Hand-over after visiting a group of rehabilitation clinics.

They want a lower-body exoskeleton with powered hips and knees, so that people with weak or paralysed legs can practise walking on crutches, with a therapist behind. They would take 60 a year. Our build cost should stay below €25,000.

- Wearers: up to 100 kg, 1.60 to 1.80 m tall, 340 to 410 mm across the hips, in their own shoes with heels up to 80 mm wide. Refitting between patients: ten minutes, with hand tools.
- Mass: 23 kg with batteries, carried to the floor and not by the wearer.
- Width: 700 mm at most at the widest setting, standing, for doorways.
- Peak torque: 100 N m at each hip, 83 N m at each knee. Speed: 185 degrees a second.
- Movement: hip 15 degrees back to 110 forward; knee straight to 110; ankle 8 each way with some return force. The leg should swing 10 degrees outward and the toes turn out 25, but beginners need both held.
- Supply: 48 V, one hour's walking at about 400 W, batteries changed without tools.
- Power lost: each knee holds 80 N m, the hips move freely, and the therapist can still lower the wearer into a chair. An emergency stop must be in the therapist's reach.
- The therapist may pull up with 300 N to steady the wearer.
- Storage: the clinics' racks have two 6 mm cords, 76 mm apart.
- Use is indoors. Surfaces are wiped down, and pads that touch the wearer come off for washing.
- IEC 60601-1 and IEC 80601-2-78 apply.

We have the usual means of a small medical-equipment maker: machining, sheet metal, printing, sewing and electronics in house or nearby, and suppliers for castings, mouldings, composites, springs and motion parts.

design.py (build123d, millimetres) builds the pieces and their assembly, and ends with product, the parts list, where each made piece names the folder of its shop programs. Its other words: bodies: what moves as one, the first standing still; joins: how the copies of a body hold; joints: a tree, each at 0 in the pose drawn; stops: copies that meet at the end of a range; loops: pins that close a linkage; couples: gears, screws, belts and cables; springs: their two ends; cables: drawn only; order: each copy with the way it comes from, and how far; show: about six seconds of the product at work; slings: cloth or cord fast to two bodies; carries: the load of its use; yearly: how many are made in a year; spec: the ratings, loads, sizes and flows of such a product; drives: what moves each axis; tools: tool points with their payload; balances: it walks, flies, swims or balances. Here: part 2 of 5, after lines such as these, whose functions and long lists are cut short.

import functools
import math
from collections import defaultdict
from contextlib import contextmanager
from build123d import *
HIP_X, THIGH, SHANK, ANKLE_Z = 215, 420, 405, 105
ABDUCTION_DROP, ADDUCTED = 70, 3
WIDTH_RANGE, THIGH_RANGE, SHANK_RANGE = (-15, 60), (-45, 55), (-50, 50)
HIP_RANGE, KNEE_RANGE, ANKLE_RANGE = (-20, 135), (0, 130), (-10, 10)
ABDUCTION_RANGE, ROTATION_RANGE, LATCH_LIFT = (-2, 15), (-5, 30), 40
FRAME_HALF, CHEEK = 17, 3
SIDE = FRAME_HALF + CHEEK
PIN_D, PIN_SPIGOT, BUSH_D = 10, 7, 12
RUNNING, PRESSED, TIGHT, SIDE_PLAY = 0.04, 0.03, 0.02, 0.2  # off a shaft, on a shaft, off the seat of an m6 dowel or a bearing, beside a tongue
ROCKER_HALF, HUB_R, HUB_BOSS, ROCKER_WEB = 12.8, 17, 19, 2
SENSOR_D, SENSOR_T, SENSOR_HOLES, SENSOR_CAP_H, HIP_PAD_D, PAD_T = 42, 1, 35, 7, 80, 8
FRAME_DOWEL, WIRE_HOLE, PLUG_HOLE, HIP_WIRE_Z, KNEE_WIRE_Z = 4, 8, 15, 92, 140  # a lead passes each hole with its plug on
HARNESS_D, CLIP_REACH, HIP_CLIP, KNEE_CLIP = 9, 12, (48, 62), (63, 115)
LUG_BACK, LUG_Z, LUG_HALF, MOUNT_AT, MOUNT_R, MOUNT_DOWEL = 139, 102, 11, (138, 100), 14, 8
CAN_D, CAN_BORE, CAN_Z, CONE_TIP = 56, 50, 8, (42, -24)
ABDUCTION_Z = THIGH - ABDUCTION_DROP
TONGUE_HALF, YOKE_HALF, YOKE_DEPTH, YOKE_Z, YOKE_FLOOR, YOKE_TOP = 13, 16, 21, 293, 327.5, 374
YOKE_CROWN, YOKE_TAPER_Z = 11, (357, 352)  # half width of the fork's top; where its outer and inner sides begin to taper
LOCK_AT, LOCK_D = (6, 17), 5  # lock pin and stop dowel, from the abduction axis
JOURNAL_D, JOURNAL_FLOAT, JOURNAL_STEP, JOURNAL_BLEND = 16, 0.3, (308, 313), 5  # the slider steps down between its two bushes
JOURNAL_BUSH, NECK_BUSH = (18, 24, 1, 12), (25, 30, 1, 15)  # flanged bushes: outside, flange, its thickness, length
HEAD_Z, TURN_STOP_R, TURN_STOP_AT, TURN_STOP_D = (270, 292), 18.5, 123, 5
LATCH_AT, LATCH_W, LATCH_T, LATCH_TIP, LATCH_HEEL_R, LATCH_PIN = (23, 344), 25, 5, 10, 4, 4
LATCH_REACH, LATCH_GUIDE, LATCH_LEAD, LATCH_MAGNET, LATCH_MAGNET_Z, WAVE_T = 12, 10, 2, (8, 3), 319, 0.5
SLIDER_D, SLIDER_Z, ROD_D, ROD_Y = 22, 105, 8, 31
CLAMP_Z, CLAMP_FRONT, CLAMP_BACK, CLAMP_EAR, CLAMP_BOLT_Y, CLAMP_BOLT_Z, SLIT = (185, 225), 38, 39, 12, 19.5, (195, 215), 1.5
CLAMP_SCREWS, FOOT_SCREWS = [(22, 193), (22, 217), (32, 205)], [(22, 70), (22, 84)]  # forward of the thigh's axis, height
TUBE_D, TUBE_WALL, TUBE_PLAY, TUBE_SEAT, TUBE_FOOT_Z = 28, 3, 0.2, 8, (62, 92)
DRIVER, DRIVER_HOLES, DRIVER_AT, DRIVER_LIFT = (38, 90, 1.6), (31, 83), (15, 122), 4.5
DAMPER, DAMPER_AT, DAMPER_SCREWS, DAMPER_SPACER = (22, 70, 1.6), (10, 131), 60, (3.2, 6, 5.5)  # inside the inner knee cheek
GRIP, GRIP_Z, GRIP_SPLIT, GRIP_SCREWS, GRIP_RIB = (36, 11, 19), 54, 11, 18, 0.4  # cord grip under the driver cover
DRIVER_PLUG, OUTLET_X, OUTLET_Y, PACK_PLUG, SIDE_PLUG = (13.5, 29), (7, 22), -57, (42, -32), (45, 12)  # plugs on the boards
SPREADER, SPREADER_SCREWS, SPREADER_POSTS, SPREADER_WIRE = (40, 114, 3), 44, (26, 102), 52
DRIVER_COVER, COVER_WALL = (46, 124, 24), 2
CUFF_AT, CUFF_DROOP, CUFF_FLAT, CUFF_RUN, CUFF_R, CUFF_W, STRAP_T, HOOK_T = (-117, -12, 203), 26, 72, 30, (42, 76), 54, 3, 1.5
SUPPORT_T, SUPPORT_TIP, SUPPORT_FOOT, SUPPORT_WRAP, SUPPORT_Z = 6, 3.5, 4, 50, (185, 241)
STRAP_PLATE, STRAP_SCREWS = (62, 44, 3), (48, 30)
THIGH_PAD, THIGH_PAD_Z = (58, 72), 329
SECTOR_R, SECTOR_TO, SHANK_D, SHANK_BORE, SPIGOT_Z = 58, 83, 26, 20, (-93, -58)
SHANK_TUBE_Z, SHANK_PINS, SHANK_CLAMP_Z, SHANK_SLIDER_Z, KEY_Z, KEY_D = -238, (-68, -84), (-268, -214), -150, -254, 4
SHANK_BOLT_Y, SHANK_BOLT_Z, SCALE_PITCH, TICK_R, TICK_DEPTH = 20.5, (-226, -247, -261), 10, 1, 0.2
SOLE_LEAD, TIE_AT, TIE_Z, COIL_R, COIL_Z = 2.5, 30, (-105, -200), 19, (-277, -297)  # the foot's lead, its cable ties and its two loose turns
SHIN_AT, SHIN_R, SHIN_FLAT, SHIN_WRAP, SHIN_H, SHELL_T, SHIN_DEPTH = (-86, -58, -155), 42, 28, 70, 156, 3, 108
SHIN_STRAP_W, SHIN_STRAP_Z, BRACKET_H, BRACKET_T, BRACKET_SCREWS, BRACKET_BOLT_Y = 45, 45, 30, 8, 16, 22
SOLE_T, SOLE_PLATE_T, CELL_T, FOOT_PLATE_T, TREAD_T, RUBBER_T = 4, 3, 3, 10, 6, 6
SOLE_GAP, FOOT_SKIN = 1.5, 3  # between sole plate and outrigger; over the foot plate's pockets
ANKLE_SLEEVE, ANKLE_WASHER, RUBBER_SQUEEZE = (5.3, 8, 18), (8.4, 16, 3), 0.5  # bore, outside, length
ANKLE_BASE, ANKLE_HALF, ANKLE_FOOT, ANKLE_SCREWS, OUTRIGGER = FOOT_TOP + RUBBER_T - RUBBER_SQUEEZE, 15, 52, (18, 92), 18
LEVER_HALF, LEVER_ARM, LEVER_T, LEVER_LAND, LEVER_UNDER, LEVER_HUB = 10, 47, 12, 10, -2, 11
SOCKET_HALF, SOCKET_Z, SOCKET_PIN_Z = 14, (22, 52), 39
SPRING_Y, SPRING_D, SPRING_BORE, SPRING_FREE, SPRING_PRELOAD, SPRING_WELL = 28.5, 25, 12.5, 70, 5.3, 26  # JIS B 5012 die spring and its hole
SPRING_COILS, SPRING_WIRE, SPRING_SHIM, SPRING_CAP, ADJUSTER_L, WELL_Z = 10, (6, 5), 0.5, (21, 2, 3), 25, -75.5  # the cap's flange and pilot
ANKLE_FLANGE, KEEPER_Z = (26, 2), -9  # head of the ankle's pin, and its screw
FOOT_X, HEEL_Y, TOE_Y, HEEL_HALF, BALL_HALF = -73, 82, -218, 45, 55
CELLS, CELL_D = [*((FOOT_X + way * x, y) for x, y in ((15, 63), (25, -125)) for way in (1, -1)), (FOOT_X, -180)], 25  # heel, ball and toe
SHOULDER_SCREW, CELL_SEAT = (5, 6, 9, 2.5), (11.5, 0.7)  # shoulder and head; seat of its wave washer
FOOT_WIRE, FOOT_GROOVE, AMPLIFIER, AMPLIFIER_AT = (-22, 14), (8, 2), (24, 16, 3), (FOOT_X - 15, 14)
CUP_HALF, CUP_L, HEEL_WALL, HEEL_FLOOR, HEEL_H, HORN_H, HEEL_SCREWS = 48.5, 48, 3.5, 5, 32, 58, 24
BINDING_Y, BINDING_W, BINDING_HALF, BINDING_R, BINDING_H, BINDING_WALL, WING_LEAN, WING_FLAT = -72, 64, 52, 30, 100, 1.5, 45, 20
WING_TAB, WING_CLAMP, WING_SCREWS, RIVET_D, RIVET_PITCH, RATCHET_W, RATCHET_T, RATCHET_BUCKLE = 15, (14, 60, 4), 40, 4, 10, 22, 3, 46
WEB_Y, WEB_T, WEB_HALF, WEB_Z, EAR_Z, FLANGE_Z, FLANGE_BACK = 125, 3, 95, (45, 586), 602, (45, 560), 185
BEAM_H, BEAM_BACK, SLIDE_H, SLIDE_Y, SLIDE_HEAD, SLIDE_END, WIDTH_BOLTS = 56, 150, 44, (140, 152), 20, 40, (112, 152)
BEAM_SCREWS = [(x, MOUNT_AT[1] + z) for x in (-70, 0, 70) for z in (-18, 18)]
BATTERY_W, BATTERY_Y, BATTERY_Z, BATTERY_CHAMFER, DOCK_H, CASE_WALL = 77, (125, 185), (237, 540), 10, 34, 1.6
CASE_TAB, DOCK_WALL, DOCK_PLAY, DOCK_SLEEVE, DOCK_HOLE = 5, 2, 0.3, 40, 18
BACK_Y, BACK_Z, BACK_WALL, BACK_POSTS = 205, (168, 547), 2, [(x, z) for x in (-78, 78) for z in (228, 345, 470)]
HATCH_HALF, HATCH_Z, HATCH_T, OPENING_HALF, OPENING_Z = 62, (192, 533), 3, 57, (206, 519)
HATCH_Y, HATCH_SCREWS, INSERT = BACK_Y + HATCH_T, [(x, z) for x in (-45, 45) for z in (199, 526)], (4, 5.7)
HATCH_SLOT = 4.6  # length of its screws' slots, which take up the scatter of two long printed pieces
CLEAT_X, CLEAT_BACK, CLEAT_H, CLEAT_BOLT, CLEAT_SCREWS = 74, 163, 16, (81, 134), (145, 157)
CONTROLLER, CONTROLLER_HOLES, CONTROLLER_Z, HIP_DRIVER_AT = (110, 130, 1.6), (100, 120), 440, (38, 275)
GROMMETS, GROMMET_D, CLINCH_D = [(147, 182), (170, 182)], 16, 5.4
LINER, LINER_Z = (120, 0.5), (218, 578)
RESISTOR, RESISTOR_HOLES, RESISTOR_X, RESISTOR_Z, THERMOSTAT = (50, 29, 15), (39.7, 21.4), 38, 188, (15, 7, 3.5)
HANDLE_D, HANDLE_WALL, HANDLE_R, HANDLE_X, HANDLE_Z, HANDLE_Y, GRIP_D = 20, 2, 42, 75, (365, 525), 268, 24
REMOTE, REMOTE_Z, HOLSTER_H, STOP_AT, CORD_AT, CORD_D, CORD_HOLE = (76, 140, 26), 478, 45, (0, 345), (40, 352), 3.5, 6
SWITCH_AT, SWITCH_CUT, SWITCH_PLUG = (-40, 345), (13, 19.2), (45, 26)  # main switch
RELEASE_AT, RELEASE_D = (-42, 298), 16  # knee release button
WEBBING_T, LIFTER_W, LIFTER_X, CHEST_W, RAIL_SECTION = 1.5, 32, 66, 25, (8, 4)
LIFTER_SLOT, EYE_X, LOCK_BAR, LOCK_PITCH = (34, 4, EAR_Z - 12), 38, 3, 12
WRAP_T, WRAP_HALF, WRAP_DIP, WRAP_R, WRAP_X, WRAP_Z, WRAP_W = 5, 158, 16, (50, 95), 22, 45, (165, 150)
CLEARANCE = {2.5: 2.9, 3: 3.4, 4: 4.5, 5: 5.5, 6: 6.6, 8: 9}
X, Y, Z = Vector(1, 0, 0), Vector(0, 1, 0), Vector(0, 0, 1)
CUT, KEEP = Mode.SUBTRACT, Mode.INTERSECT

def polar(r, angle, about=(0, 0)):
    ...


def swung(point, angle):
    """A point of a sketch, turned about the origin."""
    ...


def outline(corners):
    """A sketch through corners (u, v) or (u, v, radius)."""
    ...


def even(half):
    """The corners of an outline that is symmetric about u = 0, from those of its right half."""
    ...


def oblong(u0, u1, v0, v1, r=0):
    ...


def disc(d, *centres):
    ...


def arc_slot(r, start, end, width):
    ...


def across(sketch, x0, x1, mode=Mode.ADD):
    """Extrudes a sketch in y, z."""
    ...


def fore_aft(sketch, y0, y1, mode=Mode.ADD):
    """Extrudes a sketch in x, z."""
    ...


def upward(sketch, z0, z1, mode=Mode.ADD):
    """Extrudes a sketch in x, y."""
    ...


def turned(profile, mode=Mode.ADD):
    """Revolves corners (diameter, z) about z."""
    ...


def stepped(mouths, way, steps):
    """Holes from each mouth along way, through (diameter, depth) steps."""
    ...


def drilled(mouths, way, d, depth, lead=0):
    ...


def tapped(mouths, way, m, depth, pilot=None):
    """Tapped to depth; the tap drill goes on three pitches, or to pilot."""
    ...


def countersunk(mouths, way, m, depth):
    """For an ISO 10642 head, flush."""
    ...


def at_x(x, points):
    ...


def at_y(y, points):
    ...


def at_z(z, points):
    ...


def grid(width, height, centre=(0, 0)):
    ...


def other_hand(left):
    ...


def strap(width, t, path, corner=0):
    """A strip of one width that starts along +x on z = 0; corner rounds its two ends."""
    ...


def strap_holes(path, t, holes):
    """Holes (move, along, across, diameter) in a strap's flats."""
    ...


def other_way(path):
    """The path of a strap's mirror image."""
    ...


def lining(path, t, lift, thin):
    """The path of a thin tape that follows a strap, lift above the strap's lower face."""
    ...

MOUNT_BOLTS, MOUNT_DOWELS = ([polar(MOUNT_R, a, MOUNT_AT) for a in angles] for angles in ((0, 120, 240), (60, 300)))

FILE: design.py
def sensor_cap(d):
    """Closes the pivot's inner side over the encoder board, on which it is screwed."""
    holes = [(x * SENSOR_HOLES / 2, 0) for x in (-1, 1)]
    with BuildPart() as part:
        turned([(SENSOR_D + 0.6, 0.2), (SENSOR_D + 4, 0.2), *[(SENSOR_D + 4, SENSOR_CAP_H - 3), (d, SENSOR_CAP_H - 3, 1)] * (d > SENSOR_D + 4), (d, SENSOR_CAP_H, 1.8), (0, SENSOR_CAP_H), (0, SENSOR_CAP_H - 1.5), (SENSOR_D + 0.6, SENSOR_CAP_H - 1.5)])
        upward(disc(9, *holes), SENSOR_T, SENSOR_CAP_H - 1)
        stepped(at_z(SENSOR_CAP_H, holes), -Z, [(5.2, 0), (5.2, 3), (CLEARANCE[2.5], 3), (CLEARANCE[2.5], SENSOR_CAP_H)])
        upward(oblong(-2, 2, SENSOR_D / 2 - 2, CAN_D), 0, 4, CUT)
    return part.part


def make_knee_cap():
    return sensor_cap(SENSOR_D + 4)


def make_hip_cap():
    return sensor_cap(HIP_PAD_D)


def make_hip_pad():
    with BuildPart() as part:
        upward(disc(HIP_PAD_D - 2), 0, PAD_T)
    return part.part


def make_driver_board():
    with BuildPart() as part:
        upward(oblong(-DRIVER[0] / 2, DRIVER[0] / 2, -DRIVER[1] / 2, DRIVER[1] / 2, 2), 0, DRIVER[2])
        drilled(at_z(0, grid(*DRIVER_HOLES)), Z, 2.7, DRIVER[2])
    return part.part


def make_damper_board():
    """Feeds the knee's brake, and shorts the motor's phases whenever the driver isn't running it"""
    w, l, t = DAMPER
    with BuildPart() as part:
        upward(oblong(-w / 2, w / 2, -l / 2, l / 2, 2), 0, t)
        drilled([(0, y * DAMPER_SCREWS / 2, 0) for y in (-1, 1)], Z, 3.2, t)
    return part.part


COVER_POSTS, COVER_SEAT = grid(*SPREADER_POSTS)[1:3], SPREADER[2] + DRIVER_LIFT + 3.5  # beside the ways of the plugs


def make_heat_spreader():
    """Carries a driver board and takes its bridge's heat into the cheek or the torso frame"""
    w, l, t = SPREADER
    with BuildPart() as part:
        upward(oblong(-w / 2, w / 2, -l / 2, l / 2, 5), 0, t)
        upward(disc(6, *grid(*DRIVER_HOLES), *COVER_POSTS), t, t + DRIVER_LIFT)
        upward(oblong(-7, 7, -6, 15, 2), t, t + DRIVER_LIFT - 1)
        tapped(at_z(t + DRIVER_LIFT, grid(*DRIVER_HOLES)), -Z, 2.5, 5.5, t + DRIVER_LIFT)
        countersunk([(0, y * SPREADER_SCREWS / 2, t) for y in (-1, 1)], -Z, 3, t)
        tapped(at_z(t + DRIVER_LIFT, COVER_POSTS), -Z, 3, t + DRIVER_LIFT, t + DRIVER_LIFT)
        upward(oblong(-PLUG_HOLE / 2, PLUG_HOLE / 2, SPREADER_WIRE - PLUG_HOLE / 2, l, PLUG_HOLE / 2), 0, t, CUT)
    return part.part


def make_driver_cover():
    """The rounded cover on the thigh's outer side; it goes on over the plugged leads, which enter through open notches."""
    (w, l, h), wall = DRIVER_COVER, COVER_WALL
    with BuildPart() as part:
        for inset, mode in ((0, Mode.ADD), (wall, CUT)):
            with BuildPart(mode=mode) as shell:
                fore_aft(outline(even([(w / 2 - inset, 0), (w / 2 - inset, h - inset, 13 - inset)])), inset - l / 2, l / 2 - inset)
                fillet(shell.edges().filter_by(lambda e: abs(abs(e.center().Y) - l / 2 + inset) < 1e-6 and e.center().Z > 1e-6), 5 - inset)
        upward(disc(8.5, *COVER_POSTS), SPREADER[2] + DRIVER_LIFT, h - 3.5)
        stepped(at_z(h, COVER_POSTS), -Z, [(6.2, 0), (6.2, h - COVER_SEAT), (CLEARANCE[3], h - COVER_SEAT), (CLEARANCE[3], h)])
        for x, d in ((0, HARNESS_D + 1.5), (-DRIVER_PLUG[0], SOLE_LEAD + 2)):
            fore_aft(oblong(x - d / 2, x + d / 2, -d, COVER_SEAT + d / 2, d / 2), -l / 2, 4 - l / 2, CUT)
    return part.part


GRIP_SEAT = GRIP[2] - 2


def cord_grip(z0, z1):
    """One half of the grip under the driver cover. Screwed shut, its ribs bite the sheaths of the leg harness and the sole's lead"""
    (w, l, h), screws = GRIP, [(x * GRIP_SCREWS / 2, 0) for x in (-1, 1)]
    with BuildPart() as part:
        fore_aft(outline(even([(w / 2, 0), (w / 2, h, 5)])), -l / 2, l / 2)
        for x, d in ((0, HARNESS_D), *((way * DRIVER_PLUG[0], SOLE_LEAD) for way in (1, -1))):
            rib = [(d, 1), (d - 2 * GRIP_RIB * d / HARNESS_D, 2), (d, 3), (d, l / 2 - 1), (d + 1.5, l / 2)]
            add(Pos(x, 0, GRIP_SPLIT) * Rot(90, 0, 0) * turned([(0, -l / 2), *((c, -y) for c, y in reversed(rib)), *rib, (0, l / 2)], Mode.PRIVATE), mode=CUT)
        stepped(at_z(h, screws), -Z, [(6.2, 0), (6.2, h - GRIP_SEAT), (CLEARANCE[3], h - GRIP_SEAT), (CLEARANCE[3], h)])
        upward(oblong(-w, w, -l, l), z0, z1, KEEP)
    return part.part


def make_cord_saddle():
    return cord_grip(0, GRIP_SPLIT)


def make_cord_clamp():
    return cord_grip(GRIP_SPLIT, GRIP[2])


# ======================================================================== Thigh
LOCK_BEARING = math.degrees(math.atan2(LOCK_AT[1], LOCK_AT[0]))
LOCK_R = math.hypot(*LOCK_AT)
TURN_STOP = polar(TURN_STOP_R, TURN_STOP_AT)


def latch_way(start, mouth):
    """The notch that takes the latch's tip, with a lead-in at each side."""
    half = (LATCH_TIP + SIDE_PLAY) / 2
    side = [(start, half), (mouth - LATCH_LEAD, half), (mouth, half + LATCH_LEAD)]
    return outline(side + [(x, -y) for x, y in reversed(side)])


def make_hip_yoke_left():
    """Fork of the abduction hinge above, bearing of the rotation joint below, lugs of the latch outboard. The fork tapers, so that it passes between the hip's cheeks in extension at any abduction."""
    slot, mouth, neck = 180 - LOCK_BEARING + ADDUCTED, YOKE_HALF + LATCH_T + 1, JOURNAL_STEP[1] + 1 - YOKE_Z
    with BuildPart() as part:
        outer, inner = ([(way * YOKE_HALF, YOKE_Z), (way * YOKE_HALF, z), (way * YOKE_CROWN, YOKE_TOP, 7)] for way, z in zip((1, -1), YOKE_TAPER_Z))
        fore_aft(outline(outer + inner[::-1]), -YOKE_DEPTH, YOKE_DEPTH)
        chamfer(part.edges().filter_by(lambda e: abs(abs(e.center().Y) - YOKE_DEPTH) < 1e-6), 1.5)
        across(oblong(-TONGUE_HALF - SIDE_PLAY, TONGUE_HALF + SIDE_PLAY, YOKE_FLOOR, YOKE_TOP + 1), -YOKE_HALF, YOKE_HALF, CUT)
        half = [(YOKE_HALF - 2, 13), (YOKE_HALF, 13), (YOKE_HALF, 6, 5), (LATCH_AT[0] + 5, 6, 5)]
        lug = Pos(0, LATCH_AT[1]) * outline(half + [(c[0], -c[1], *c[2:]) for c in reversed(half)])
        for way in (1, -1):
            fore_aft(lug, way * (TONGUE_HALF + SIDE_PLAY), way * (YOKE_DEPTH - 2))
        upward(oblong(YOKE_HALF - 2, mouth, 2 - YOKE_DEPTH, YOKE_DEPTH - 2) - latch_way(YOKE_HALF, mouth), YOKE_Z, YOKE_Z + LATCH_GUIDE)
        drilled([(LATCH_AT[0], 2 - YOKE_DEPTH, LATCH_AT[1])], Y, LATCH_PIN - TIGHT, 2 * YOKE_DEPTH)
        drilled([(0, -YOKE_DEPTH, ABDUCTION_Z)], Y, PIN_D - TIGHT, 2 * YOKE_DEPTH, 0.4)
        drilled(at_y(-YOKE_DEPTH, [polar(LOCK_R, LOCK_BEARING + ADDUCTED, (0, ABDUCTION_Z))]), Y, LOCK_D + RUNNING, 2 * YOKE_DEPTH, 0.4)
        fore_aft(Pos(0, ABDUCTION_Z) * arc_slot(LOCK_R, slot - ABDUCTION_RANGE[1] + 0.3, slot - ABDUCTION_RANGE[0] - 0.3, LOCK_D + 0.2), -YOKE_DEPTH, YOKE_DEPTH, CUT)
        stepped([(0, 0, YOKE_Z)], Z, [(NECK_BUSH[0] + 1, 0), (NECK_BUSH[0], 0.5), (NECK_BUSH[0], neck), (JOURNAL_BUSH[0], neck), (JOURNAL_BUSH[0], YOKE_FLOOR - YOKE_Z)])
        drilled([(*TURN_STOP, YOKE_Z)], Z, TURN_STOP_D - TIGHT, 9, 0.4)
        drilled([(YOKE_HALF, 0, LATCH_MAGNET_Z)], -X, LATCH_MAGNET[0] + 0.1, LATCH_MAGNET[1])
    return part.part


def make_hip_yoke_right():
    return other_hand(make_hip_yoke_left())


def make_rotation_latch():
    """Its tip drops between the yoke's guides into the thigh head's notch; two wave washers centre it and keep it open or shut, a magnet draws it home, and its heel ends the lift."""
    x, z, face, tip, r, neck = *LATCH_AT, YOKE_HALF + 0.1, HEAD_Z[1] - LATCH_REACH, LATCH_HEEL_R, YOKE_Z + LATCH_GUIDE + 1
    top = z + r + (x - ROCKER_HALF - r - 0.25) / math.sin(math.radians(LATCH_LIFT))
    with BuildPart() as part:
        across(outline(even([(LATCH_TIP / 2, tip), (LATCH_TIP / 2, neck), (LATCH_W / 2, neck), (LATCH_W / 2, top)])), face, x + r)
        fore_aft(outline([(face, tip, 1), (face + LATCH_T, tip, 2), (face + LATCH_T, z - 22, 10), (x + r, z - 10, 6), (x + r, top, r), (x - r, top, r), (x - r, z - 14, 8), (face, z - 20, 1)]), -LATCH_W, LATCH_W, KEEP)
        drilled([(x, -TONGUE_HALF, z)], Y, LATCH_PIN + 0.1, 2 * TONGUE_HALF)
    return part.part


def make_thigh_head_left():
    """Pinned on the thigh slider; carries the guide rod, the rotation stop's slot and the latch's notch."""
    z0, z1 = HEAD_Z
    with BuildPart() as part:
        side = [(YOKE_HALF + 6, -13, 3), (YOKE_HALF + 6, 13, 3), (8, ROD_Y + 8, 5), (-8, ROD_Y + 8, 5), (-YOKE_HALF - 1, 22, 10), (-YOKE_HALF - 1, -YOKE_HALF, 12), (12, -YOKE_HALF, 8)]
        upward(outline(side), z0, z1)
        upward(latch_way(YOKE_HALF - SIDE_PLAY, YOKE_HALF + 6), z0, z1, CUT)
        drilled([(0, 0, z1)], -Z, SLIDER_D, z1 - z0, 0.5)
        tapped([(0, ROD_Y, z0)], Z, ROD_D, z1 - z0, z1 - z0)
        upward(arc_slot(TURN_STOP_R, TURN_STOP_AT - ROTATION_RANGE[1] + 0.3, TURN_STOP_AT - ROTATION_RANGE[0] - 0.3, TURN_STOP_D + 0.2), z1 - 5, z1, CUT)
        drilled([(YOKE_HALF, 0, (z0 + z1) / 2)], -X, 5 - TIGHT, 2 * YOKE_HALF)
    return part.part


def make_thigh_head_right():
    return other_hand(make_thigh_head_left())


THIGH_TICKS = [CLAMP_Z[1] - 50 + k * SCALE_PITCH for k in range(10)]
SHANK_TICKS = [SHANK_CLAMP_Z[0] + SHANK_RANGE[0] + k * SCALE_PITCH for k in range(11)]


def ticks(d, heights):
    """A length scale: short, round-bottomed marks on the outer side, which is the neutral axis of the leg's bending."""
    fore_aft(disc(2 * TICK_R, *[(d / 2 + TICK_R - TICK_DEPTH, z) for z in heights]), -d / 2, d / 2, CUT)


JOURNAL_TOP = YOKE_FLOOR + JOURNAL_BUSH[2] + JOURNAL_FLOAT


def make_thigh_slider():
    """Its full diameter runs through the yoke's lower bush; the blended step lies where two thirds of the bending have gone."""
    d, journal = SLIDER_D - RUNNING, JOURNAL_D - RUNNING
    with BuildPart() as part:
        turned([(0, SLIDER_Z), (d - 2, SLIDER_Z), (d, SLIDER_Z + 1), (d, JOURNAL_STEP[0]), (journal, JOURNAL_STEP[1], JOURNAL_BLEND), (journal, JOURNAL_TOP - 0.5), (journal - 1, JOURNAL_TOP), (0, JOURNAL_TOP)])
        tapped([(0, 0, JOURNAL_TOP)], -Z, 6, 14)
        drilled([(0, 0, SLIDER_Z)], Z, 14, 130)
        drilled([(SLIDER_D / 2, 0, sum(HEAD_Z) / 2)], -X, 5, SLIDER_D)
        ticks(d, THIGH_TICKS)
    return part.part


ROD_Z, ROD_THREAD = CLAMP_Z[0] - THIGH_RANGE[1], 14


def make_guide_rod():
    """Keys the thigh's telescope; the washer under its end stops the longest setting."""
    d, top = ROD_D - RUNNING, HEAD_Z[0] + ROD_THREAD
    with BuildPart() as part:
        turned([(0, ROD_Z), (d - 0.6, ROD_Z), (d, ROD_Z + 0.3), (d, top - 0.8), (d - 1.6, top), (0, top)])
        tapped([(0, 0, ROD_Z)], Z, 4, 10)
    return part.part


def thigh_block(z0, z1, front, back, screws):
    """A block between the knee cheeks round the thigh's axis."""
    upward(outline(even([(FRAME_HALF, -front, 2), *back])), z0, z1)
    for way in (1, -1):
        tapped([(way * FRAME_HALF, -f, z) for f, z in screws], X * -way, 4, 11.5, FRAME_HALF)


def make_thigh_clamp_left():
    z0, z1 = CLAMP_Z
    with BuildPart() as part:
        thigh_block(z0, z1, CLAMP_FRONT, [(FRAME_HALF, 8, 8), (CLAMP_EAR, 14, 5), (CLAMP_EAR, CLAMP_BACK, 7)], CLAMP_SCREWS)
        stepped([(0, 0, z0)], Z, [(TUBE_D + 1, 0), (TUBE_D + TUBE_PLAY, 0.4), (TUBE_D + TUBE_PLAY, TUBE_SEAT), (SLIDER_D, TUBE_SEAT), (SLIDER_D, z1 - z0)])
        drilled([(0, ROD_Y, z1)], -Z, ROD_D + 0.5, z1 - z0)
        upward(oblong(-5.5, 5.5, 3 - CLAMP_FRONT, -TUBE_D / 2 - 2.5, 5.5), z0, z1 - 3, CUT)  # pocket from below
        upward(oblong(-SLIT / 2, SLIT / 2, 0, CLAMP_BACK), z0, z1, CUT)
        bolts = [(CLAMP_BOLT_Y, z) for z in CLAMP_BOLT_Z]
        tapped(at_x(-CLAMP_EAR, bolts), X, 5, CLAMP_EAR, CLAMP_EAR)
        drilled(at_x(CLAMP_EAR, bolts), -X, CLEARANCE[5], CLAMP_EAR)
    return part.part


def make_thigh_clamp_right():
    return other_hand(make_thigh_clamp_left())


def make_tube_foot():
    z0, z1 = TUBE_FOOT_Z
    with BuildPart() as part:
        thigh_block(z0, z1, 28, [(FRAME_HALF, FRAME_HALF, 10)], FOOT_SCREWS)
        stepped([(0, 0, z1)], -Z, [(TUBE_D + 1, 0), (TUBE_D + TUBE_PLAY, 0.4), (TUBE_D + TUBE_PLAY, z1 - z0 - 4), (SLIDER_D + 1, z1 - z0 - 4), (SLIDER_D + 1, z1 - z0)])
    return part.part


THIGH_TUBE_Z = (TUBE_FOOT_Z[0] + 4, CLAMP_Z[0] + TUBE_SEAT - 0.2)


def make_thigh_tube():
    with BuildPart() as part:
        upward(disc(TUBE_D), *THIGH_TUBE_Z)
        upward(disc(SLIDER_D + TUBE_PLAY), *THIGH_TUBE_Z, CUT)
    return part.part


STRAP_GAP, TAPE_T = STRAP_T + HOOK_T, HOOK_T / 2
SUPPORT_FACE, CUFF_Z = -SIDE - SUPPORT_FOOT - SUPPORT_T, sum(SUPPORT_Z) / 2
STRAP_HOLES = grid(*STRAP_SCREWS, (CUFF_AT[1], CUFF_Z))


def thigh_path():
    """Upright in its shell, drooping from there when empty; its ends overlap at the front by about 185 and close with hook and loop."""
    (outer, inner), run, droop, turn = CUFF_R, ("on", CUFF_RUN), ("veer", -CUFF_DROOP, CUFF_W / 2 + 5), lambda r: ("bend", -90, r)
    under, far_side = [("on", 14), turn(inner - STRAP_GAP), run, droop], ("on", CUFF_FLAT + 2 * (outer - inner) + STRAP_GAP)
    return [*under, turn(outer), ("on", CUFF_FLAT), turn(outer), droop, run, turn(inner), far_side, turn(inner), run, droop, ("on", 14)]


THIGH_STRAP, THIGH_BACK = thigh_path(), 5
THIGH_HOLES = [(THIGH_BACK, CUFF_FLAT / 2 + y, z, CLEARANCE[4]) for y, z in grid(*STRAP_SCREWS)]
THIGH_HOOKS = [("on", 6), ("bend", -90, CUFF_R[1] - HOOK_T), ("on", CUFF_RUN)]


def thigh_strap(path):
    with BuildPart() as part:
        strap(CUFF_W, STRAP_T, path, 12)
        strap_holes(path, STRAP_T, THIGH_HOLES)
    return part.part


def make_thigh_strap_left():
    return thigh_strap(THIGH_STRAP)


def make_thigh_strap_right():
    return thigh_strap(other_way(THIGH_STRAP))


def make_strap_plate():
    """Clamps the thigh strap to its shell; it unscrews for washing"""
    w, h, t = STRAP_PLATE
    with BuildPart() as part:
        upward(oblong(-w / 2, w / 2, -h / 2, h / 2, 7), 0, t)
        countersunk(at_z(t, grid(*STRAP_SCREWS)), -Z, 4, t)
    return part.part


CUFF_BEND = ("bend", -SUPPORT_WRAP, CUFF_R[0] - PAD_T)
CUFF_PAD = [("on", 7), CUFF_BEND, ("on", CUFF_FLAT), CUFF_BEND, ("on", 7)]


def make_cuff_pad():
    with BuildPart() as part:
        strap(CUFF_W + 6, PAD_T, CUFF_PAD, 6)
    return part.part


def make_thigh_support_left():
    """An upright shell round the outer side of the thigh strap, on a foot that the thigh clamp's three inner screws hold."""
    r, half = CUFF_R[0] + STRAP_T, CUFF_FLAT / 2
    wall = lambda t, radius: [(SUPPORT_FACE + t, half + radius * math.tan(math.radians(SUPPORT_WRAP / 2)), radius)]
    tips = [(*polar(2, SUPPORT_WRAP + 90, polar(r + t, SUPPORT_WRAP, (SUPPORT_FACE - r, half))), 1.5) for t in (0, SUPPORT_TIP)]
    side = [*wall(0, r), *tips, *wall(SUPPORT_T, r + SUPPORT_TIP)]
    foot = [(x, y - CUFF_AT[1]) for x, y in ((-SIDE - SUPPORT_FOOT, -12), (-SIDE, -12), (-SIDE, -CLAMP_FRONT - 2), (-SIDE - SUPPORT_FOOT, -CLAMP_FRONT - 2))]
    with BuildPart() as part:
        upward(Pos(0, CUFF_AT[1]) * outline([*side, *foot, *((x, -y, radius) for x, y, radius in reversed(side))]), *SUPPORT_Z)
        countersunk([(SUPPORT_FACE, -f, z) for f, z in CLAMP_SCREWS], X, 4, SUPPORT_T + SUPPORT_FOOT)
        tapped(at_x(SUPPORT_FACE, STRAP_HOLES), X, 4, SUPPORT_T + SUPPORT_FOOT, SUPPORT_T + SUPPORT_FOOT)
    return part.part


def make_thigh_support_right():
    return other_hand(make_thigh_support_left())


def make_thigh_pad():
    with BuildPart() as part:
        upward(oblong(-THIGH_PAD[0] / 2, THIGH_PAD[0] / 2, -THIGH_PAD[1] / 2, THIGH_PAD[1] / 2, THIGH_PAD[0] / 2 - 2), 0, PAD_T)
    return part.part


# ======================================================================== Shank
CLOCK_Z = (SHIN_AT[2], SHANK_BOLT_Z[0])  # dowels that clock the shin bracket and the clamp on the tube
COLLAR_HALF = SHANK_D / 2 + 4


def make_shank_tube():
    with BuildPart() as part:
        upward(disc(SHANK_D), SHANK_TUBE_Z, SPIGOT_Z[1])
        upward(disc(SHANK_BORE + TUBE_PLAY), SHANK_TUBE_Z, SPIGOT_Z[1], CUT)
        drilled([(SHANK_D / 2, 0, z) for z in SHANK_PINS], -X, 5, SHANK_D)
        drilled([(SHANK_D / 2, 0, z) for z in CLOCK_Z], -X, KEY_D, SHANK_D)
    return part.part


def make_shank_clamp_left():
    """Its whole ring carries the leg's bending from slider to tube. With its three screws slackened to set the length, one dowel keeps it on the tube and another keys the slider."""
    (z0, z1), half = SHANK_CLAMP_Z, COLLAR_HALF
    with BuildPart() as part:
        upward(outline(even([(half, -half, 13), (half, 8, 8), (9, 14, 5), (9, SHANK_BOLT_Y + 5.5, 3)])), z0, z1)
        stepped([(0, 0, z1)], -Z, [(SHANK_D + 1, 0), (SHANK_D, 0.5), (SHANK_D, z1 - SHANK_TUBE_Z), (SHANK_BORE, z1 - SHANK_TUBE_Z), (SHANK_BORE, z1 - z0)])
        upward(oblong(-SLIT / 2, SLIT / 2, 0, SHANK_BOLT_Y + 6), z0, z1, CUT)
        bolts = [(SHANK_BOLT_Y, z) for z in SHANK_BOLT_Z]
        tapped(at_x(-9, bolts), X, 5, 9, 9)
        drilled(at_x(9, bolts), -X, CLEARANCE[5], 9)
        drilled([(-half, 0, KEY_Z)], X, KEY_D - TIGHT, 9, 0.4)
        drilled([(half, 0, CLOCK_Z[1])], -X, KEY_D - TIGHT, 6, 0.4)
    return part.part


def make_shank_clamp_right():
    return other_hand(make_shank_clamp_left())


SHANK_SLIDER_END, KEYWAY_FLOOR = SOCKET_Z[0] + 4 - SHANK, 7


def make_shank_slider():
    """Keyway, scale and pin hole lie at its sides; the front and back, which the ankle's moment stresses, are plain."""
    d, end = SHANK_BORE - RUNNING, SHANK_SLIDER_END
    with BuildPart() as part:
        turned([(0, end), (d - 1, end), (d, end + 0.5), (d, SHANK_SLIDER_Z - 1), (d - 2, SHANK_SLIDER_Z), (0, SHANK_SLIDER_Z)])
        drilled([(0, 0, SHANK_SLIDER_Z)], -Z, 11, 110)
        r = KEY_D / 2 + 0.1
        across(oblong(-r, r, KEY_Z + SHANK_RANGE[0] - KEY_D / 2, KEY_Z + SHANK_RANGE[1] + KEY_D / 2, r), -d, -KEYWAY_FLOOR, CUT)
        drilled([(-d / 2, 0, SOCKET_PIN_Z - SHANK)], X, 5, d)
        ticks(d, SHANK_TICKS)
    return part.part


BRACKET_BOLTS = [(BRACKET_BOLT_Y, z * BRACKET_H / 4) for z in (-1, 1)]


def make_shin_bracket():
    """Pinned and clamped on the shank tube; its arm reaches round to the front of the shin."""
    (x, y, _), h, half = SHIN_AT, BRACKET_H / 2, COLLAR_HALF
    face = y - SHELL_T
    with BuildPart() as part:
        arm = [(-9, BRACKET_BOLT_Y + 6, 3), (9, BRACKET_BOLT_Y + 6, 3), (9, 15, 5), (half, 9, 8), (half, -14, 15), (-18, face - BRACKET_T, 42), (x - 18, face - BRACKET_T, 4), (x - 18, face, 1), (-24, face, 34), (-3, -26, 6), (-half, -10, 6), (-half, 9, 8), (-9, 15, 5)]
        upward(outline(arm), -h, h)
        drilled([(0, 0, h)], -Z, SHANK_D, 2 * h, 0.5)
        upward(oblong(-SLIT / 2, SLIT / 2, 0, BRACKET_BOLT_Y + 7), -h, h, CUT)
        tapped(at_x(-9, BRACKET_BOLTS), X, 5, 9, 9)
        drilled(at_x(9, BRACKET_BOLTS), -X, CLEARANCE[5], 9)
        drilled([(half, 0, 0)], -X, KEY_D - TIGHT, 6, 0.4)
        tapped([(x, face - BRACKET_T, z * BRACKET_SCREWS / 2) for z in (-1, 1)], Y, 4, BRACKET_T, BRACKET_T)
    return part.part


def loop_path(width, depth, r):
    """A shin strap: along the front, once round, and on over itself to close with hook and loop."""
    front, turn = ("on", width - 2 * r), ("bend", -90, r)
    return [front, turn, ("on", depth - 2 * r), turn, front, turn, ("on", depth - 2 * r + STRAP_GAP), turn, front]


def shin_path(r):
    return [("on", 14), ("bend", -SHIN_WRAP, r), ("on", SHIN_FLAT), ("bend", -SHIN_WRAP, r), ("on", 14)]


SHIN_SHELL, SHIN_PAD = shin_path(SHIN_R), shin_path(SHIN_R - PAD_T)
SHIN_STRAP_R = SHIN_R + SHELL_T
SHIN_LOOP = loop_path(SHIN_FLAT + 2 * SHIN_STRAP_R, SHIN_DEPTH, SHIN_STRAP_R)
SHIN_STRAP = SHIN_LOOP + [("bend", -90, SHIN_STRAP_R + STRAP_GAP), SHIN_LOOP[2], ("bend", -55, SHIN_STRAP_R + STRAP_GAP), ("on", 17)]

# The 65 of hooks on its tail lie wholly on the field of loops for calves from 300 to 460
SHIN_LOOPS, SHIN_HOOKS = lining([*SHIN_LOOP[:5], ("bend", -15, SHIN_STRAP_R), ("on", 4)], STRAP_T, STRAP_T, TAPE_T), lining(SHIN_STRAP[-2:], STRAP_T, -TAPE_T, TAPE_T)
SHIN_HOLES = [(2, SHIN_FLAT / 2, y * BRACKET_SCREWS / 2, CLEARANCE[4]) for y in (-1, 1)]


def make_shin_shell():
    with BuildPart() as part:
        strap(SHIN_H - 10, SHELL_T, SHIN_SHELL, 12)
        strap_holes(SHIN_SHELL, SHELL_T, SHIN_HOLES)
    return part.part


def make_shin_pad():
    with BuildPart() as part:
        strap(SHIN_H, PAD_T, SHIN_PAD, 12)
    return part.part


def make_shin_strap():
    with BuildPart() as part:
        strap(SHIN_STRAP_W, STRAP_T, SHIN_STRAP, 14)
    return part.part


# ======================================================================== Ankle and foot
ANKLE_STOP_Z, LEVER_TOP = swung((LEVER_ARM - LEVER_LAND, LEVER_UNDER), ANKLE_RANGE[0])[1], LEVER_UNDER + LEVER_T
SLIDER_AXIS = Z.rotate(Axis.Y, ADDUCTED)
SOCKET_PIN_AXIS = X.rotate(Axis.Y, ADDUCTED)


def make_ankle_lever():
    """Socket of the shank slider, bored at the leg's lean; its arms clear the two springs at their free length, and their bevelled tips land flat on the housing."""
    z0, z1 = SOCKET_Z
    with BuildPart() as part:
        land = [(LEVER_ARM - LEVER_LAND, LEVER_UNDER), (LEVER_ARM, LEVER_LAND * math.tan(math.radians(ANKLE_RANGE[1])) + LEVER_UNDER)]
        half = [(7, -LEVER_HUB, 6), (12, LEVER_UNDER, 5), *land, (LEVER_ARM, LEVER_UNDER + 7, 3), (SPRING_Y + 10, LEVER_TOP, 6), (SOCKET_HALF, LEVER_TOP, 8), (SOCKET_HALF, z1, 2)]
        across(outline(even(half)), -LEVER_HALF, LEVER_HALF)
        across(outline(even([(SOCKET_HALF, z0), (SOCKET_HALF, z1, 2)])), -SOCKET_HALF + 1, SOCKET_HALF + 3)
        drilled([(LEVER_HALF, 0, 0)], -X, BUSH_D, 2 * LEVER_HALF, 0.4)
        drilled([SLIDER_AXIS * (SHANK + SHANK_SLIDER_END)], SLIDER_AXIS, SHANK_BORE, z1)
        drilled([SLIDER_AXIS * SOCKET_PIN_Z + SOCKET_PIN_AXIS * (SOCKET_HALF + 3)], -SOCKET_PIN_AXIS, 5 - TIGHT, 2 * SOCKET_HALF + 6)
        tapped([(0, y * SPRING_Y, LEVER_TOP) for y in (-1, 1)], -Z, 8, LEVER_T, LEVER_T)
    return part.part


ANKLE_HOLES, LEVER_RELIEF = grid(*ANKLE_SCREWS), -LEVER_HUB - 2


def make_ankle_housing():
    slot, web = LEVER_HALF + SIDE_PLAY, SPRING_Y - SPRING_WELL / 2 - 2
    with BuildPart() as part:
        across(outline(even([(ANKLE_FOOT, ANKLE_BASE, 3), (LEVER_ARM + 1, ANKLE_STOP_Z + 4, 10), (24, 15, 10)])), -ANKLE_HALF, ANKLE_HALF)
        for k in (0, -1):
            chamfer(part.faces().sort_by(Axis.X)[k].edges(), 1.5)
        upward(oblong(-slot, slot, -ANKLE_FOOT, ANKLE_FOOT), ANKLE_STOP_Z, 20, CUT)
        upward(oblong(-slot, slot, -SPRING_Y, SPRING_Y), LEVER_RELIEF, 20, CUT)
        drilled([(0, y * SPRING_Y, 20) for y in (-1, 1)], -Z, SPRING_WELL, 20 - WELL_Z)
        across(oblong(-web, web, ANKLE_BASE + 5, LEVER_RELIEF - 4, 6.5), -ANKLE_HALF, ANKLE_HALF - 2, CUT)
        drilled([(ANKLE_HALF, 0, 0)], -X, PIN_D, 2 * ANKLE_HALF, 0.4)
        tapped([(ANKLE_HALF, 0, KEEPER_Z)], -X, 3, ANKLE_HALF - slot, ANKLE_HALF - slot)
        tapped(at_z(ANKLE_BASE, ANKLE_HOLES), Z, 5, 13)
    return part.part


def make_ankle_pin():
    """Slides in once both adjusters are backed out and the springs are free; one screw through its head keeps it"""
    (head, t), d, end = ANKLE_FLANGE, PIN_D - 0.02, -2 * ANKLE_HALF
    with BuildPart() as part:
        turned([(0, end), (d - 1.6, end), (d, end + 0.8), (d, 0), (head, 0), (head, t - 0.5), (head - 1, t), (0, t)])
        drilled([(KEEPER_Z, 0, t)], -Z, CLEARANCE[3], t)
    return part.part


def make_spring_cap():
    """Piloted in an ankle spring; the adjuster presses on it"""
    (d, t, pilot), bore = SPRING_CAP, SPRING_BORE - 0.3
    with BuildPart() as part:
        turned([(0, -pilot), (bore - 1, -pilot), (bore, 0.5 - pilot), (bore, 0), (d, 0), (d, t - 0.3), (d - 0.6, t), (0, t)])
    return part.part


def make_ankle_block():
    """The foot plate floats between it and four urethane washers, and rolls 3 degrees under full weight; this give is not drawn as a joint"""
    with BuildPart() as part:
        upward(oblong(-ANKLE_HALF, ANKLE_HALF, -ANKLE_FOOT, ANKLE_FOOT, 3), 0, RUBBER_T)
        drilled(at_z(0, ANKLE_HOLES), Z, ANKLE_SLEEVE[1], RUBBER_T)
    return part.part


def foot_outline(grow=0, outrigger=False):
    """A left sole: heel, the outrigger under the ankle, ball and toe."""
    heel, ball, back, tip = HEEL_HALF + grow, BALL_HALF + grow, HEEL_Y + grow, TOE_Y - grow
    wing = [(FOOT_X + heel, ANKLE_FOOT + 6, 8), (OUTRIGGER, ANKLE_FOOT + 6, 10), (OUTRIGGER, -ANKLE_FOOT - 6, 10), (FOOT_X + ball - 1, -85, 40)]
    side = wing if outrigger else [(FOOT_X + heel, -10, 150)]
    return outline([(FOOT_X - heel, back, heel - 2), (FOOT_X + heel, back, 15 if outrigger else heel - 2), *side, (FOOT_X + ball, -135, 80), (FOOT_X + ball - 19, tip, 46), (FOOT_X - ball + 12, tip, 46), (FOOT_X - ball, -110, 150), (FOOT_X - heel, 10, 150)])


HEEL_HOLES = [(FOOT_X + x * HEEL_SCREWS, HEEL_Y - 36) for x in (-1, 1)]
WING_ROOT = BINDING_HALF - 2 * BINDING_WALL - WING_TAB
WING_SCREW_X = WING_ROOT + WING_CLAMP[0] / 2
BINDING_HOLES = grid(2 * WING_SCREW_X, WING_SCREWS, (FOOT_X, BINDING_Y))
SOLE_WINDOW = (-28, 28, -104, 22)
CELL_LEVEL = [(-70, -230), (70, -230), (70, -110), (-2, -110, 12), (-2, 49.5, 8), (34, 49.5, 7), (34, 90), (-70, 90)]  # about the foot's centre line
ARCH_POCKET = [(-37, 39, 7), (14, 39, 10), (14, 0, 40), (2, -55, 40), (2, -111, 14), (-48, -111, 7)]
TOE_POCKET = [(12.5, -139, 7), (48, -139, 7), (37, -192, 30), (12.5, -214, 7)]  # one of a pair
OUTRIGGER_POCKET = (18, 50, 4)


def make_foot_plate_left():
    """Full thickness from the ankle's screws across to the load cells, where it carries the ankle's moment; pocketed from below elsewhere."""
    depth, (w, groove), (pocket_w, pocket_l, pocket) = FOOT_PLATE_T - FOOT_SKIN, FOOT_GROOVE, OUTRIGGER_POCKET
    with BuildPart() as part:
        upward(foot_outline(0, True), 0, FOOT_PLATE_T)
        upward(Pos(FOOT_X, 0) * outline(CELL_LEVEL), 0, CELL_T - SOLE_GAP, CUT)
        for corners in (ARCH_POCKET, TOE_POCKET, [(-x, y, r) for x, y, r in TOE_POCKET]):
            upward(Pos(FOOT_X, 0) * outline(corners), 0, depth, CUT)
        upward(oblong(-pocket_w / 2, pocket_w / 2, -pocket_l / 2, pocket_l / 2, pocket_w / 2), 0, pocket, CUT)
        upward(Pos(FOOT_WIRE) * oblong(FOOT_X - FOOT_WIRE[0] - 10, w / 2 + 1, -w / 2 - 1, w / 2 + 1, w / 2 + 1), 0, groove, CUT)
        drilled(at_z(0, ANKLE_HOLES), Z, ANKLE_SLEEVE[1] + 1, FOOT_PLATE_T)
        drilled(at_z(0, BINDING_HOLES), Z, 10, depth)
        countersunk(at_z(depth, BINDING_HOLES), Z, 4, FOOT_SKIN)
        tapped(at_z(0, CELLS + HEEL_HOLES), Z, 4, FOOT_PLATE_T, FOOT_PLATE_T)
        drilled(at_z(0, [FOOT_WIRE]), Z, WIRE_HOLE, FOOT_PLATE_T)  # way of the load cells' lead
    return part.part


def make_foot_plate_right():
    return other_hand(make_foot_plate_left())


def make_sole_plate_left():
    """Floats on five shoulder screws; only their wave washers hold it against the load cells"""
    (seat, depth), bore = CELL_SEAT, SHOULDER_SCREW[0] + 0.2
    with BuildPart() as part:
        upward(foot_outline(), 0, SOLE_PLATE_T)
        upward(Pos(FOOT_X, 0) * oblong(*SOLE_WINDOW, 14), 0, SOLE_PLATE_T, CUT)
        stepped(at_z(0, CELLS), Z, [(seat, 0), (seat, depth), (bore, depth), (bore, SOLE_PLATE_T)])
    return part.part


def make_sole_plate_right():
    return other_hand(make_sole_plate_left())


def make_sole():
    with BuildPart() as part:
        upward(foot_outline(2), 0, SOLE_T)
        drilled(at_z(0, CELLS), Z, CELL_SEAT[0], SOLE_T)  # the load cells' screws come out through the sole
    return part.part


def make_tread():
    """Cut back round the heel cup and the wings' clamps, so that nothing stands above it."""
    with BuildPart() as part:
        upward(foot_outline(), 0, TREAD_T)
        upward(Pos(FOOT_X, HEEL_Y) * oblong(-BALL_HALF, BALL_HALF, -CUP_L - 0.5, 1), 0, TREAD_T, CUT)
        for way in (1, -1):
            upward(Pos(FOOT_X, BINDING_Y) * oblong(way * (WING_ROOT - 0.5), way * 70, -BINDING_W / 2 - 0.5, BINDING_W / 2 + 0.5, 3), 0, TREAD_T, CUT)
    return part.part


def make_heel_cup():
    """A low wall round a shoe's heel of 90 that rises to two horns."""
    screws, cup = [(x - FOOT_X, y - HEEL_Y) for x, y in HEEL_HOLES], lambda inset: outline(even([(CUP_HALF - inset, -60), (CUP_HALF - inset, -inset, CUP_HALF - 6 - inset)]))
    with BuildPart() as part:
        upward(cup(0), 0, HORN_H)
        upward(cup(HEEL_WALL), HEEL_FLOOR, HORN_H, CUT)
        across(outline([(-CUP_L, 0), (1, 0), (1, HORN_H), (-9, HORN_H, 3), (-18, HEEL_H, 10), (-CUP_L, HEEL_H - 12, 6)]), -CUP_HALF, CUP_HALF, KEEP)
        fore_aft(outline(even([(5, HEEL_H, 4), (14, HORN_H + 1)])), -20, 1, CUT)
        countersunk(at_z(HEEL_FLOOR, screws), -Z, 4, HEEL_FLOOR)
    return part.part


ARCH_R = BINDING_R + BINDING_WALL
WING_BEND_Z = BINDING_H - ARCH_R - polar(WING_FLAT, WING_LEAN)[1]
ARCH_TOP = 2 * (BINDING_HALF - ARCH_R - polar(WING_FLAT, WING_LEAN)[0])
WING = [("on", WING_TAB), ("bend", 90, BINDING_WALL), ("on", WING_BEND_Z - 2 * BINDING_WALL), ("bend", WING_LEAN, BINDING_R), ("on", WING_FLAT)]
WING_HOLES = [(0, WING_SCREW_X - WING_ROOT, y * WING_SCREWS / 2, CLEARANCE[4]) for y in (-1, 1)]
WING_HOLES += [(4, WING_FLAT / 2, y * RIVET_PITCH / 2, RIVET_D + 0.2) for y in (-1, 1)]


def arch(r):
    """Over the instep, from the inner wing's flat to the start of the outer wing's."""
    return [("on", WING_FLAT), ("bend", -WING_LEAN, r), ("on", ARCH_TOP), ("bend", -WING_LEAN, r)]


def make_wing():
    """One side of the binding: a thin leaf that bends wide open, so that the shoe is set in from above. The ratchet takes up 62 between the tips, for girths from 190 to 290."""
    with BuildPart() as part:
        strap(BINDING_W, BINDING_WALL, WING, 8)
        strap_holes(WING, BINDING_WALL, WING_HOLES)
    return part.part


def make_wing_clamp():
    w, l, t = WING_CLAMP
    with BuildPart() as part:
        upward(oblong(-w / 2, w / 2, -l / 2, l / 2, 6), 0, t)
        tapped([(0, y * WING_SCREWS / 2, 0) for y in (-1, 1)], Z, 4, t, t)
    return part.part


INSTEP_PAD = [("on", 12), ("bend", -WING_LEAN, BINDING_R - PAD_T), *arch(BINDING_R - PAD_T), ("on", WING_FLAT + 2)]


def make_instep_pad():
    """On hook tape on the inner wing; it slides under the outer one."""
    with BuildPart() as part:
        strap(BINDING_W + 12, PAD_T, INSTEP_PAD, 10)
    return part.part


# ======================================================================== Torso
WEB_BACK, BEAM_Z = WEB_Y + WEB_T, (MOUNT_AT[1] - BEAM_H / 2, MOUNT_AT[1] + BEAM_H / 2)
SLIDE_FACE = HIP_X - LUG_HALF
BEAM_HALF = SLIDE_FACE - SLIDE_HEAD + WIDTH_RANGE[0]
WEB_FLAT, WINDOW_Y = WEB_HALF - 2 * WEB_T, SLIDE_Y[1] + 2
BATTERY_MID = sum(BATTERY_Y) / 2
DOCK_Z = BATTERY_Z[0] - DOCK_H
DOCK_SCREWS, DOCK_WIRE, LATCH_SCREW = [(BATTERY_MID + y, DOCK_Z + 17) for y in (-13, 19)], (BATTERY_MID + 3, DOCK_Z + 12), (BATTERY_MID + 5, BATTERY_Z[1] + 12)
HANDLE_HOLES = [(x * HANDLE_X, z) for x in (-1, 1) for z in HANDLE_Z]
STANDOFFS = grid(*CONTROLLER_HOLES, (0, CONTROLLER_Z))
HIP_DRIVER_HOLES = grid(2 * HIP_DRIVER_AT[0], SPREADER_SCREWS, (0, HIP_DRIVER_AT[1]))
WRAP_SCREWS = [(x * (WRAP_X + 20), z) for x in (-1, 1) for z in (100, 145)]
RESISTOR_SCREWS = [hole for way in (-1, 1) for hole in grid(*RESISTOR_HOLES, (way * RESISTOR_X, RESISTOR_Z))[::3]]
WEB_TAPS = HIP_DRIVER_HOLES + RESISTOR_SCREWS
FLANGE_WINDOWS = [(FLANGE_BACK - 44, FLANGE_BACK - 12, *span) for span in ((250, 330), (345, 425), (440, 535))]
WEB_HOLES = [(CLEARANCE[6], BEAM_SCREWS + HANDLE_HOLES), (4, BACK_POSTS), (4.2, STANDOFFS), (CLINCH_D, WRAP_SCREWS), (8, [(x * EYE_X, WEB_Z[1] + 3) for x in (-1, 1)])]
CLEAT_Z = (BEAM_Z[0] - CLEAT_H / 2, BEAM_Z[1] + CLEAT_H / 2)
CLEAT_HOLES = [(y, z) for y in CLEAT_SCREWS for z in CLEAT_Z]
FLANGE_HOLES = [(CLINCH_D, [*DOCK_SCREWS, LATCH_SCREW]), (DOCK_HOLE, [DOCK_WIRE]), (GROMMET_D, GROMMETS), (CLEARANCE[6], CLEAT_HOLES)]
WEB_WINDOWS = [(-14, 14, 225, 330, 8), (-42, 42, 345, 492, 12), *((x - 14, x + 14, 514, 570, 8) for x in (-38, 0, 38))]  # behind the liner
WEB_WINDOWS += [(x - w / 2, x + w / 2, z - h / 2, z + h / 2, h / 2) for w, h, z in [LIFTER_SLOT] for x in (-LIFTER_X, LIFTER_X)]
WEB_TOP = [(WEB_FLAT - 2, FLANGE_Z[1], 0), (WEB_FLAT - 2, EAR_Z, 6), (32, EAR_Z, 10), (16, WEB_Z[1], 12)]


def make_pelvic_beam():
    z = MOUNT_AT[1]
    with BuildPart() as part:
        fore_aft(oblong(-BEAM_HALF, BEAM_HALF, *BEAM_Z, 6), WEB_BACK, BEAM_BACK)
        across(oblong(SLIDE_Y[0], BEAM_BACK, z - SLIDE_H / 2 - SIDE_PLAY, z + SLIDE_H / 2 + SIDE_PLAY), -BEAM_HALF, BEAM_HALF, CUT)
        for way in (1, -1):
            fore_aft(oblong(way * 12, way * 58, z - 15, z + 15, 8), WEB_BACK, BEAM_BACK, CUT)
            fore_aft(oblong(way * (WIDTH_BOLTS[0] + 10), way * (WIDTH_BOLTS[1] - 10), z - 13, z + 13, 8), WEB_BACK, BEAM_BACK, CUT)
        t = SLIDE_Y[0] - WEB_BACK
        tapped([(way * x, WEB_BACK, z) for way in (1, -1) for x in WIDTH_BOLTS], Y, 8, t, t)
        tapped(at_y(WEB_BACK, BEAM_SCREWS), Y, 6, t, t)
        for face, way in zip(BEAM_Z, (Z, -Z)):
            tapped([(x * CLEAT_BOLT[0], CLEAT_BOLT[1], face) for x in (-1, 1)], way, 6, 11)
    return part.part


def make_beam_cleat():
    """Above and below the beam; takes the hips' torque into the frame's flanges"""
    face, half = WEB_HALF - WEB_T, CLEAT_H / 2
    with BuildPart() as part:
        upward(outline([(CLEAT_X, WEB_BACK, 2), (face, WEB_BACK, WEB_T + 1), (face, CLEAT_BACK, 1), (face - 10, CLEAT_BACK, 2), (face - 10, CLEAT_SCREWS[0], 10), (CLEAT_X, CLEAT_SCREWS[0] - 5, 4)]), -half, half)
        drilled([(*CLEAT_BOLT, half)], -Z, CLEARANCE[6], CLEAT_H)
        tapped([(face, CLEAT_SCREWS[1], 0)], -X, 6, 10, 10)
        tapped([(face, CLEAT_SCREWS[0], 0)], -X, 6, face - CLEAT_X, face - CLEAT_X)
    return part.part


def make_hip_slide():
    """Its PTFE-coated tongue is clamped in the beam, for 308 to 458 between the hip pads; the hip frame is bolted to its head."""
    half, head, (y, z) = SLIDE_H / 2, SLIDE_FACE - SLIDE_HEAD, MOUNT_AT
    with BuildPart() as part:
        upward(outline([(SLIDE_END, SLIDE_Y[0]), (head, SLIDE_Y[0]), (head, y - 15, 2), (SLIDE_FACE, y - 15), (SLIDE_FACE, y + 22), (head, y + 22, 2), (head, SLIDE_Y[1]), (SLIDE_END, SLIDE_Y[1], 3)]), -half, half)
        fore_aft(oblong(WIDTH_BOLTS[0] - WIDTH_RANGE[1] - 4, WIDTH_BOLTS[1] - WIDTH_RANGE[0] + 4, -4.25, 4.25, 4.25), *SLIDE_Y, CUT)
        tapped([(SLIDE_FACE, u, v - z) for u, v in MOUNT_BOLTS], -X, 8, 15, SLIDE_HEAD - 2)
        drilled([(SLIDE_FACE, u, v - z) for u, v in MOUNT_DOWELS], -X, MOUNT_DOWEL - TIGHT, 12, 0.5)
    return part.part


def flange_outline():
    """A flange in y, z, with the window through which the beam passes."""
    start, (z0, z1) = WEB_BACK + WEB_T, BEAM_Z
    window = [(start, z0 - 0.2), (WINDOW_Y, z0 - 0.2, 2), (WINDOW_Y, z1 + 0.2, 2), (start, z1 + 0.2)]
    return [(start, FLANGE_Z[0]), *window, (start, FLANGE_Z[1]), (FLANGE_BACK, FLANGE_Z[1], 3), (FLANGE_BACK, FLANGE_Z[0], 8)]


def make_torso_frame():
    with BuildPart() as part:
        fore_aft(outline(even([(WEB_FLAT, WEB_Z[0]), (WEB_FLAT, FLANGE_Z[1]), *WEB_TOP])), WEB_Y, WEB_BACK)
        for way in (1, -1):
            across(outline(flange_outline()), way * (WEB_HALF - WEB_T), way * WEB_HALF)
            bend = (disc(4 * WEB_T) - disc(2 * WEB_T)) & oblong(0, way * 9, -9, 0)
            for z0, z1 in ((FLANGE_Z[0], BEAM_Z[0] - 0.2), (BEAM_Z[1] + 0.2, FLANGE_Z[1])):
                upward(Pos(way * WEB_FLAT, WEB_BACK + WEB_T) * bend, z0, z1)
            for d, holes in FLANGE_HOLES:
                drilled(at_x(way * WEB_HALF, holes), X * -way, d, WEB_T)
            for window in FLANGE_WINDOWS:
                across(oblong(*window, 8), way * (WEB_HALF - WEB_T), way * WEB_HALF, CUT)
        for d, holes in WEB_HOLES:
            drilled(at_y(WEB_Y, holes), Y, d, WEB_T)
        for window in WEB_WINDOWS:
            fore_aft(oblong(*window), WEB_Y, WEB_BACK, CUT)
        tapped(at_y(WEB_Y, WEB_TAPS), Y, 3, WEB_T, WEB_T)
    return part.part


def make_liner():
    """Shuts the frame's windows between the electronics and the back pad"""
    w, t = LINER
    with BuildPart() as part:
        upward(oblong(-w / 2, w / 2, *LINER_Z, 6), 0, t)
        drilled(at_z(0, HIP_DRIVER_HOLES), Z, CLEARANCE[3], t)
    return part.part


def make_controller_board():
    w, l, t = CONTROLLER
    with BuildPart() as part:
        upward(oblong(-w / 2, w / 2, -l / 2, l / 2, 3), 0, t)
        drilled(at_z(0, grid(*CONTROLLER_HOLES)), Z, 3.2, t)
    return part.part


def make_back_cover():
    """Closes the electronics in; they are reached through its hatch"""
    (z0, z1), wall, inner = BACK_Z, BACK_WALL, WEB_HALF - WEB_T - 0.4
    with BuildPart() as part:
        for inset, mode in ((0, Mode.ADD), (wall, CUT)):
            with BuildPart(mode=mode) as shell:
                fore_aft(oblong(inset - WEB_HALF, WEB_HALF - inset, z0 + inset, z1 - inset), FLANGE_BACK, BACK_Y - inset)
                fillet(shell.edges().filter_by(lambda e: e.center().Y > BACK_Y - inset - 1e-6), 12 - inset)
        for z in (z0, z1 - wall):
            upward(outline(even([(inner, WEB_BACK, 4), (inner, FLANGE_BACK + 1)])), z, z + wall)
        fore_aft(disc(10, *BACK_POSTS), WEB_BACK, BACK_Y - 1)
        drilled(at_y(WEB_BACK, BACK_POSTS), Y, 2.8, 13)
        drilled(at_y(BACK_Y, HANDLE_HOLES), -Y, HANDLE_D + 1, 5)
        fore_aft(oblong(-OPENING_HALF, OPENING_HALF, *OPENING_Z, 6), BACK_Y - wall, BACK_Y, CUT)
        fore_aft(disc(10, *HATCH_SCREWS), BACK_Y - 9, BACK_Y - 1)
        drilled(at_y(BACK_Y, HATCH_SCREWS), -Y, INSERT[0], 7)
    return part.part


def make_back_hatch():
    """Carries stop button, main switch, knee release, vents and the hand controller's holster"""
    (w, _, t), (z0, z1), wall, rim = REMOTE, OPENING_Z, BACK_WALL, OPENING_HALF - 0.5
    with BuildPart() as part:
        fore_aft(oblong(-HATCH_HALF, HATCH_HALF, *HATCH_Z, 8), BACK_Y, HATCH_Y)
        chamfer(part.faces().sort_by(Axis.Y)[-1].edges(), 1)
        fore_aft(oblong(-rim, rim, z0 + 0.5, z1 - 0.5, 6) - oblong(2 - rim, rim - 2, z0 + 2.5, z1 - 2.5, 4), BACK_Y - 6, BACK_Y)
        for z in (STOP_AT[1] - 22, STOP_AT[1] + 22):
            fore_aft(oblong(-rim, rim, z - 1.5, z + 1.5), BACK_Y - 9, BACK_Y)
        upward(oblong(-w / 2 - 3, w / 2 + 3, HATCH_Y - 1, HATCH_Y + t + 3.5, 1), REMOTE_Z - wall, REMOTE_Z + HOLSTER_H)
        upward(oblong(-w / 2 - 0.5, w / 2 + 0.5, HATCH_Y, HATCH_Y + t + 0.5), REMOTE_Z, REMOTE_Z + HOLSTER_H, CUT)
        keys = KEYPAD[0] / 2 + 2  # the holster bears on the lid's rim, clear of the keys
        fore_aft(oblong(-keys, keys, REMOTE_Z + 14, REMOTE_Z + 2 * HOLSTER_H, 6), HATCH_Y + t, HATCH_Y + t + 4, CUT)
        upward(oblong(-6, 6, HATCH_Y + 7, HATCH_Y + t + 4), REMOTE_Z - wall, REMOTE_Z + HOLSTER_H, CUT)
        for d, holes in ((22.3, [STOP_AT]), (RELEASE_D + 0.3, [RELEASE_AT]), (CORD_HOLE, [CORD_AT])):
            drilled(at_y(HATCH_Y, holes), -Y, d, HATCH_T)
        r = CLEARANCE[3] / 2
        for screw in HATCH_SCREWS:
            fore_aft(Pos(screw) * oblong(-r, r, -HATCH_SLOT / 2, HATCH_SLOT / 2, r), BACK_Y, HATCH_Y, CUT)
        fore_aft(outline([grid(*SWITCH_CUT, SWITCH_AT)[k] for k in (0, 1, 3, 2)]), BACK_Y, HATCH_Y, CUT)
        for k in range(6):
            for way in (1, -1):
                fore_aft(oblong(way * 4, way * 45, 222 + 9 * k, 226 + 9 * k, 1.9), BACK_Y, HATCH_Y, CUT)
    return part.part
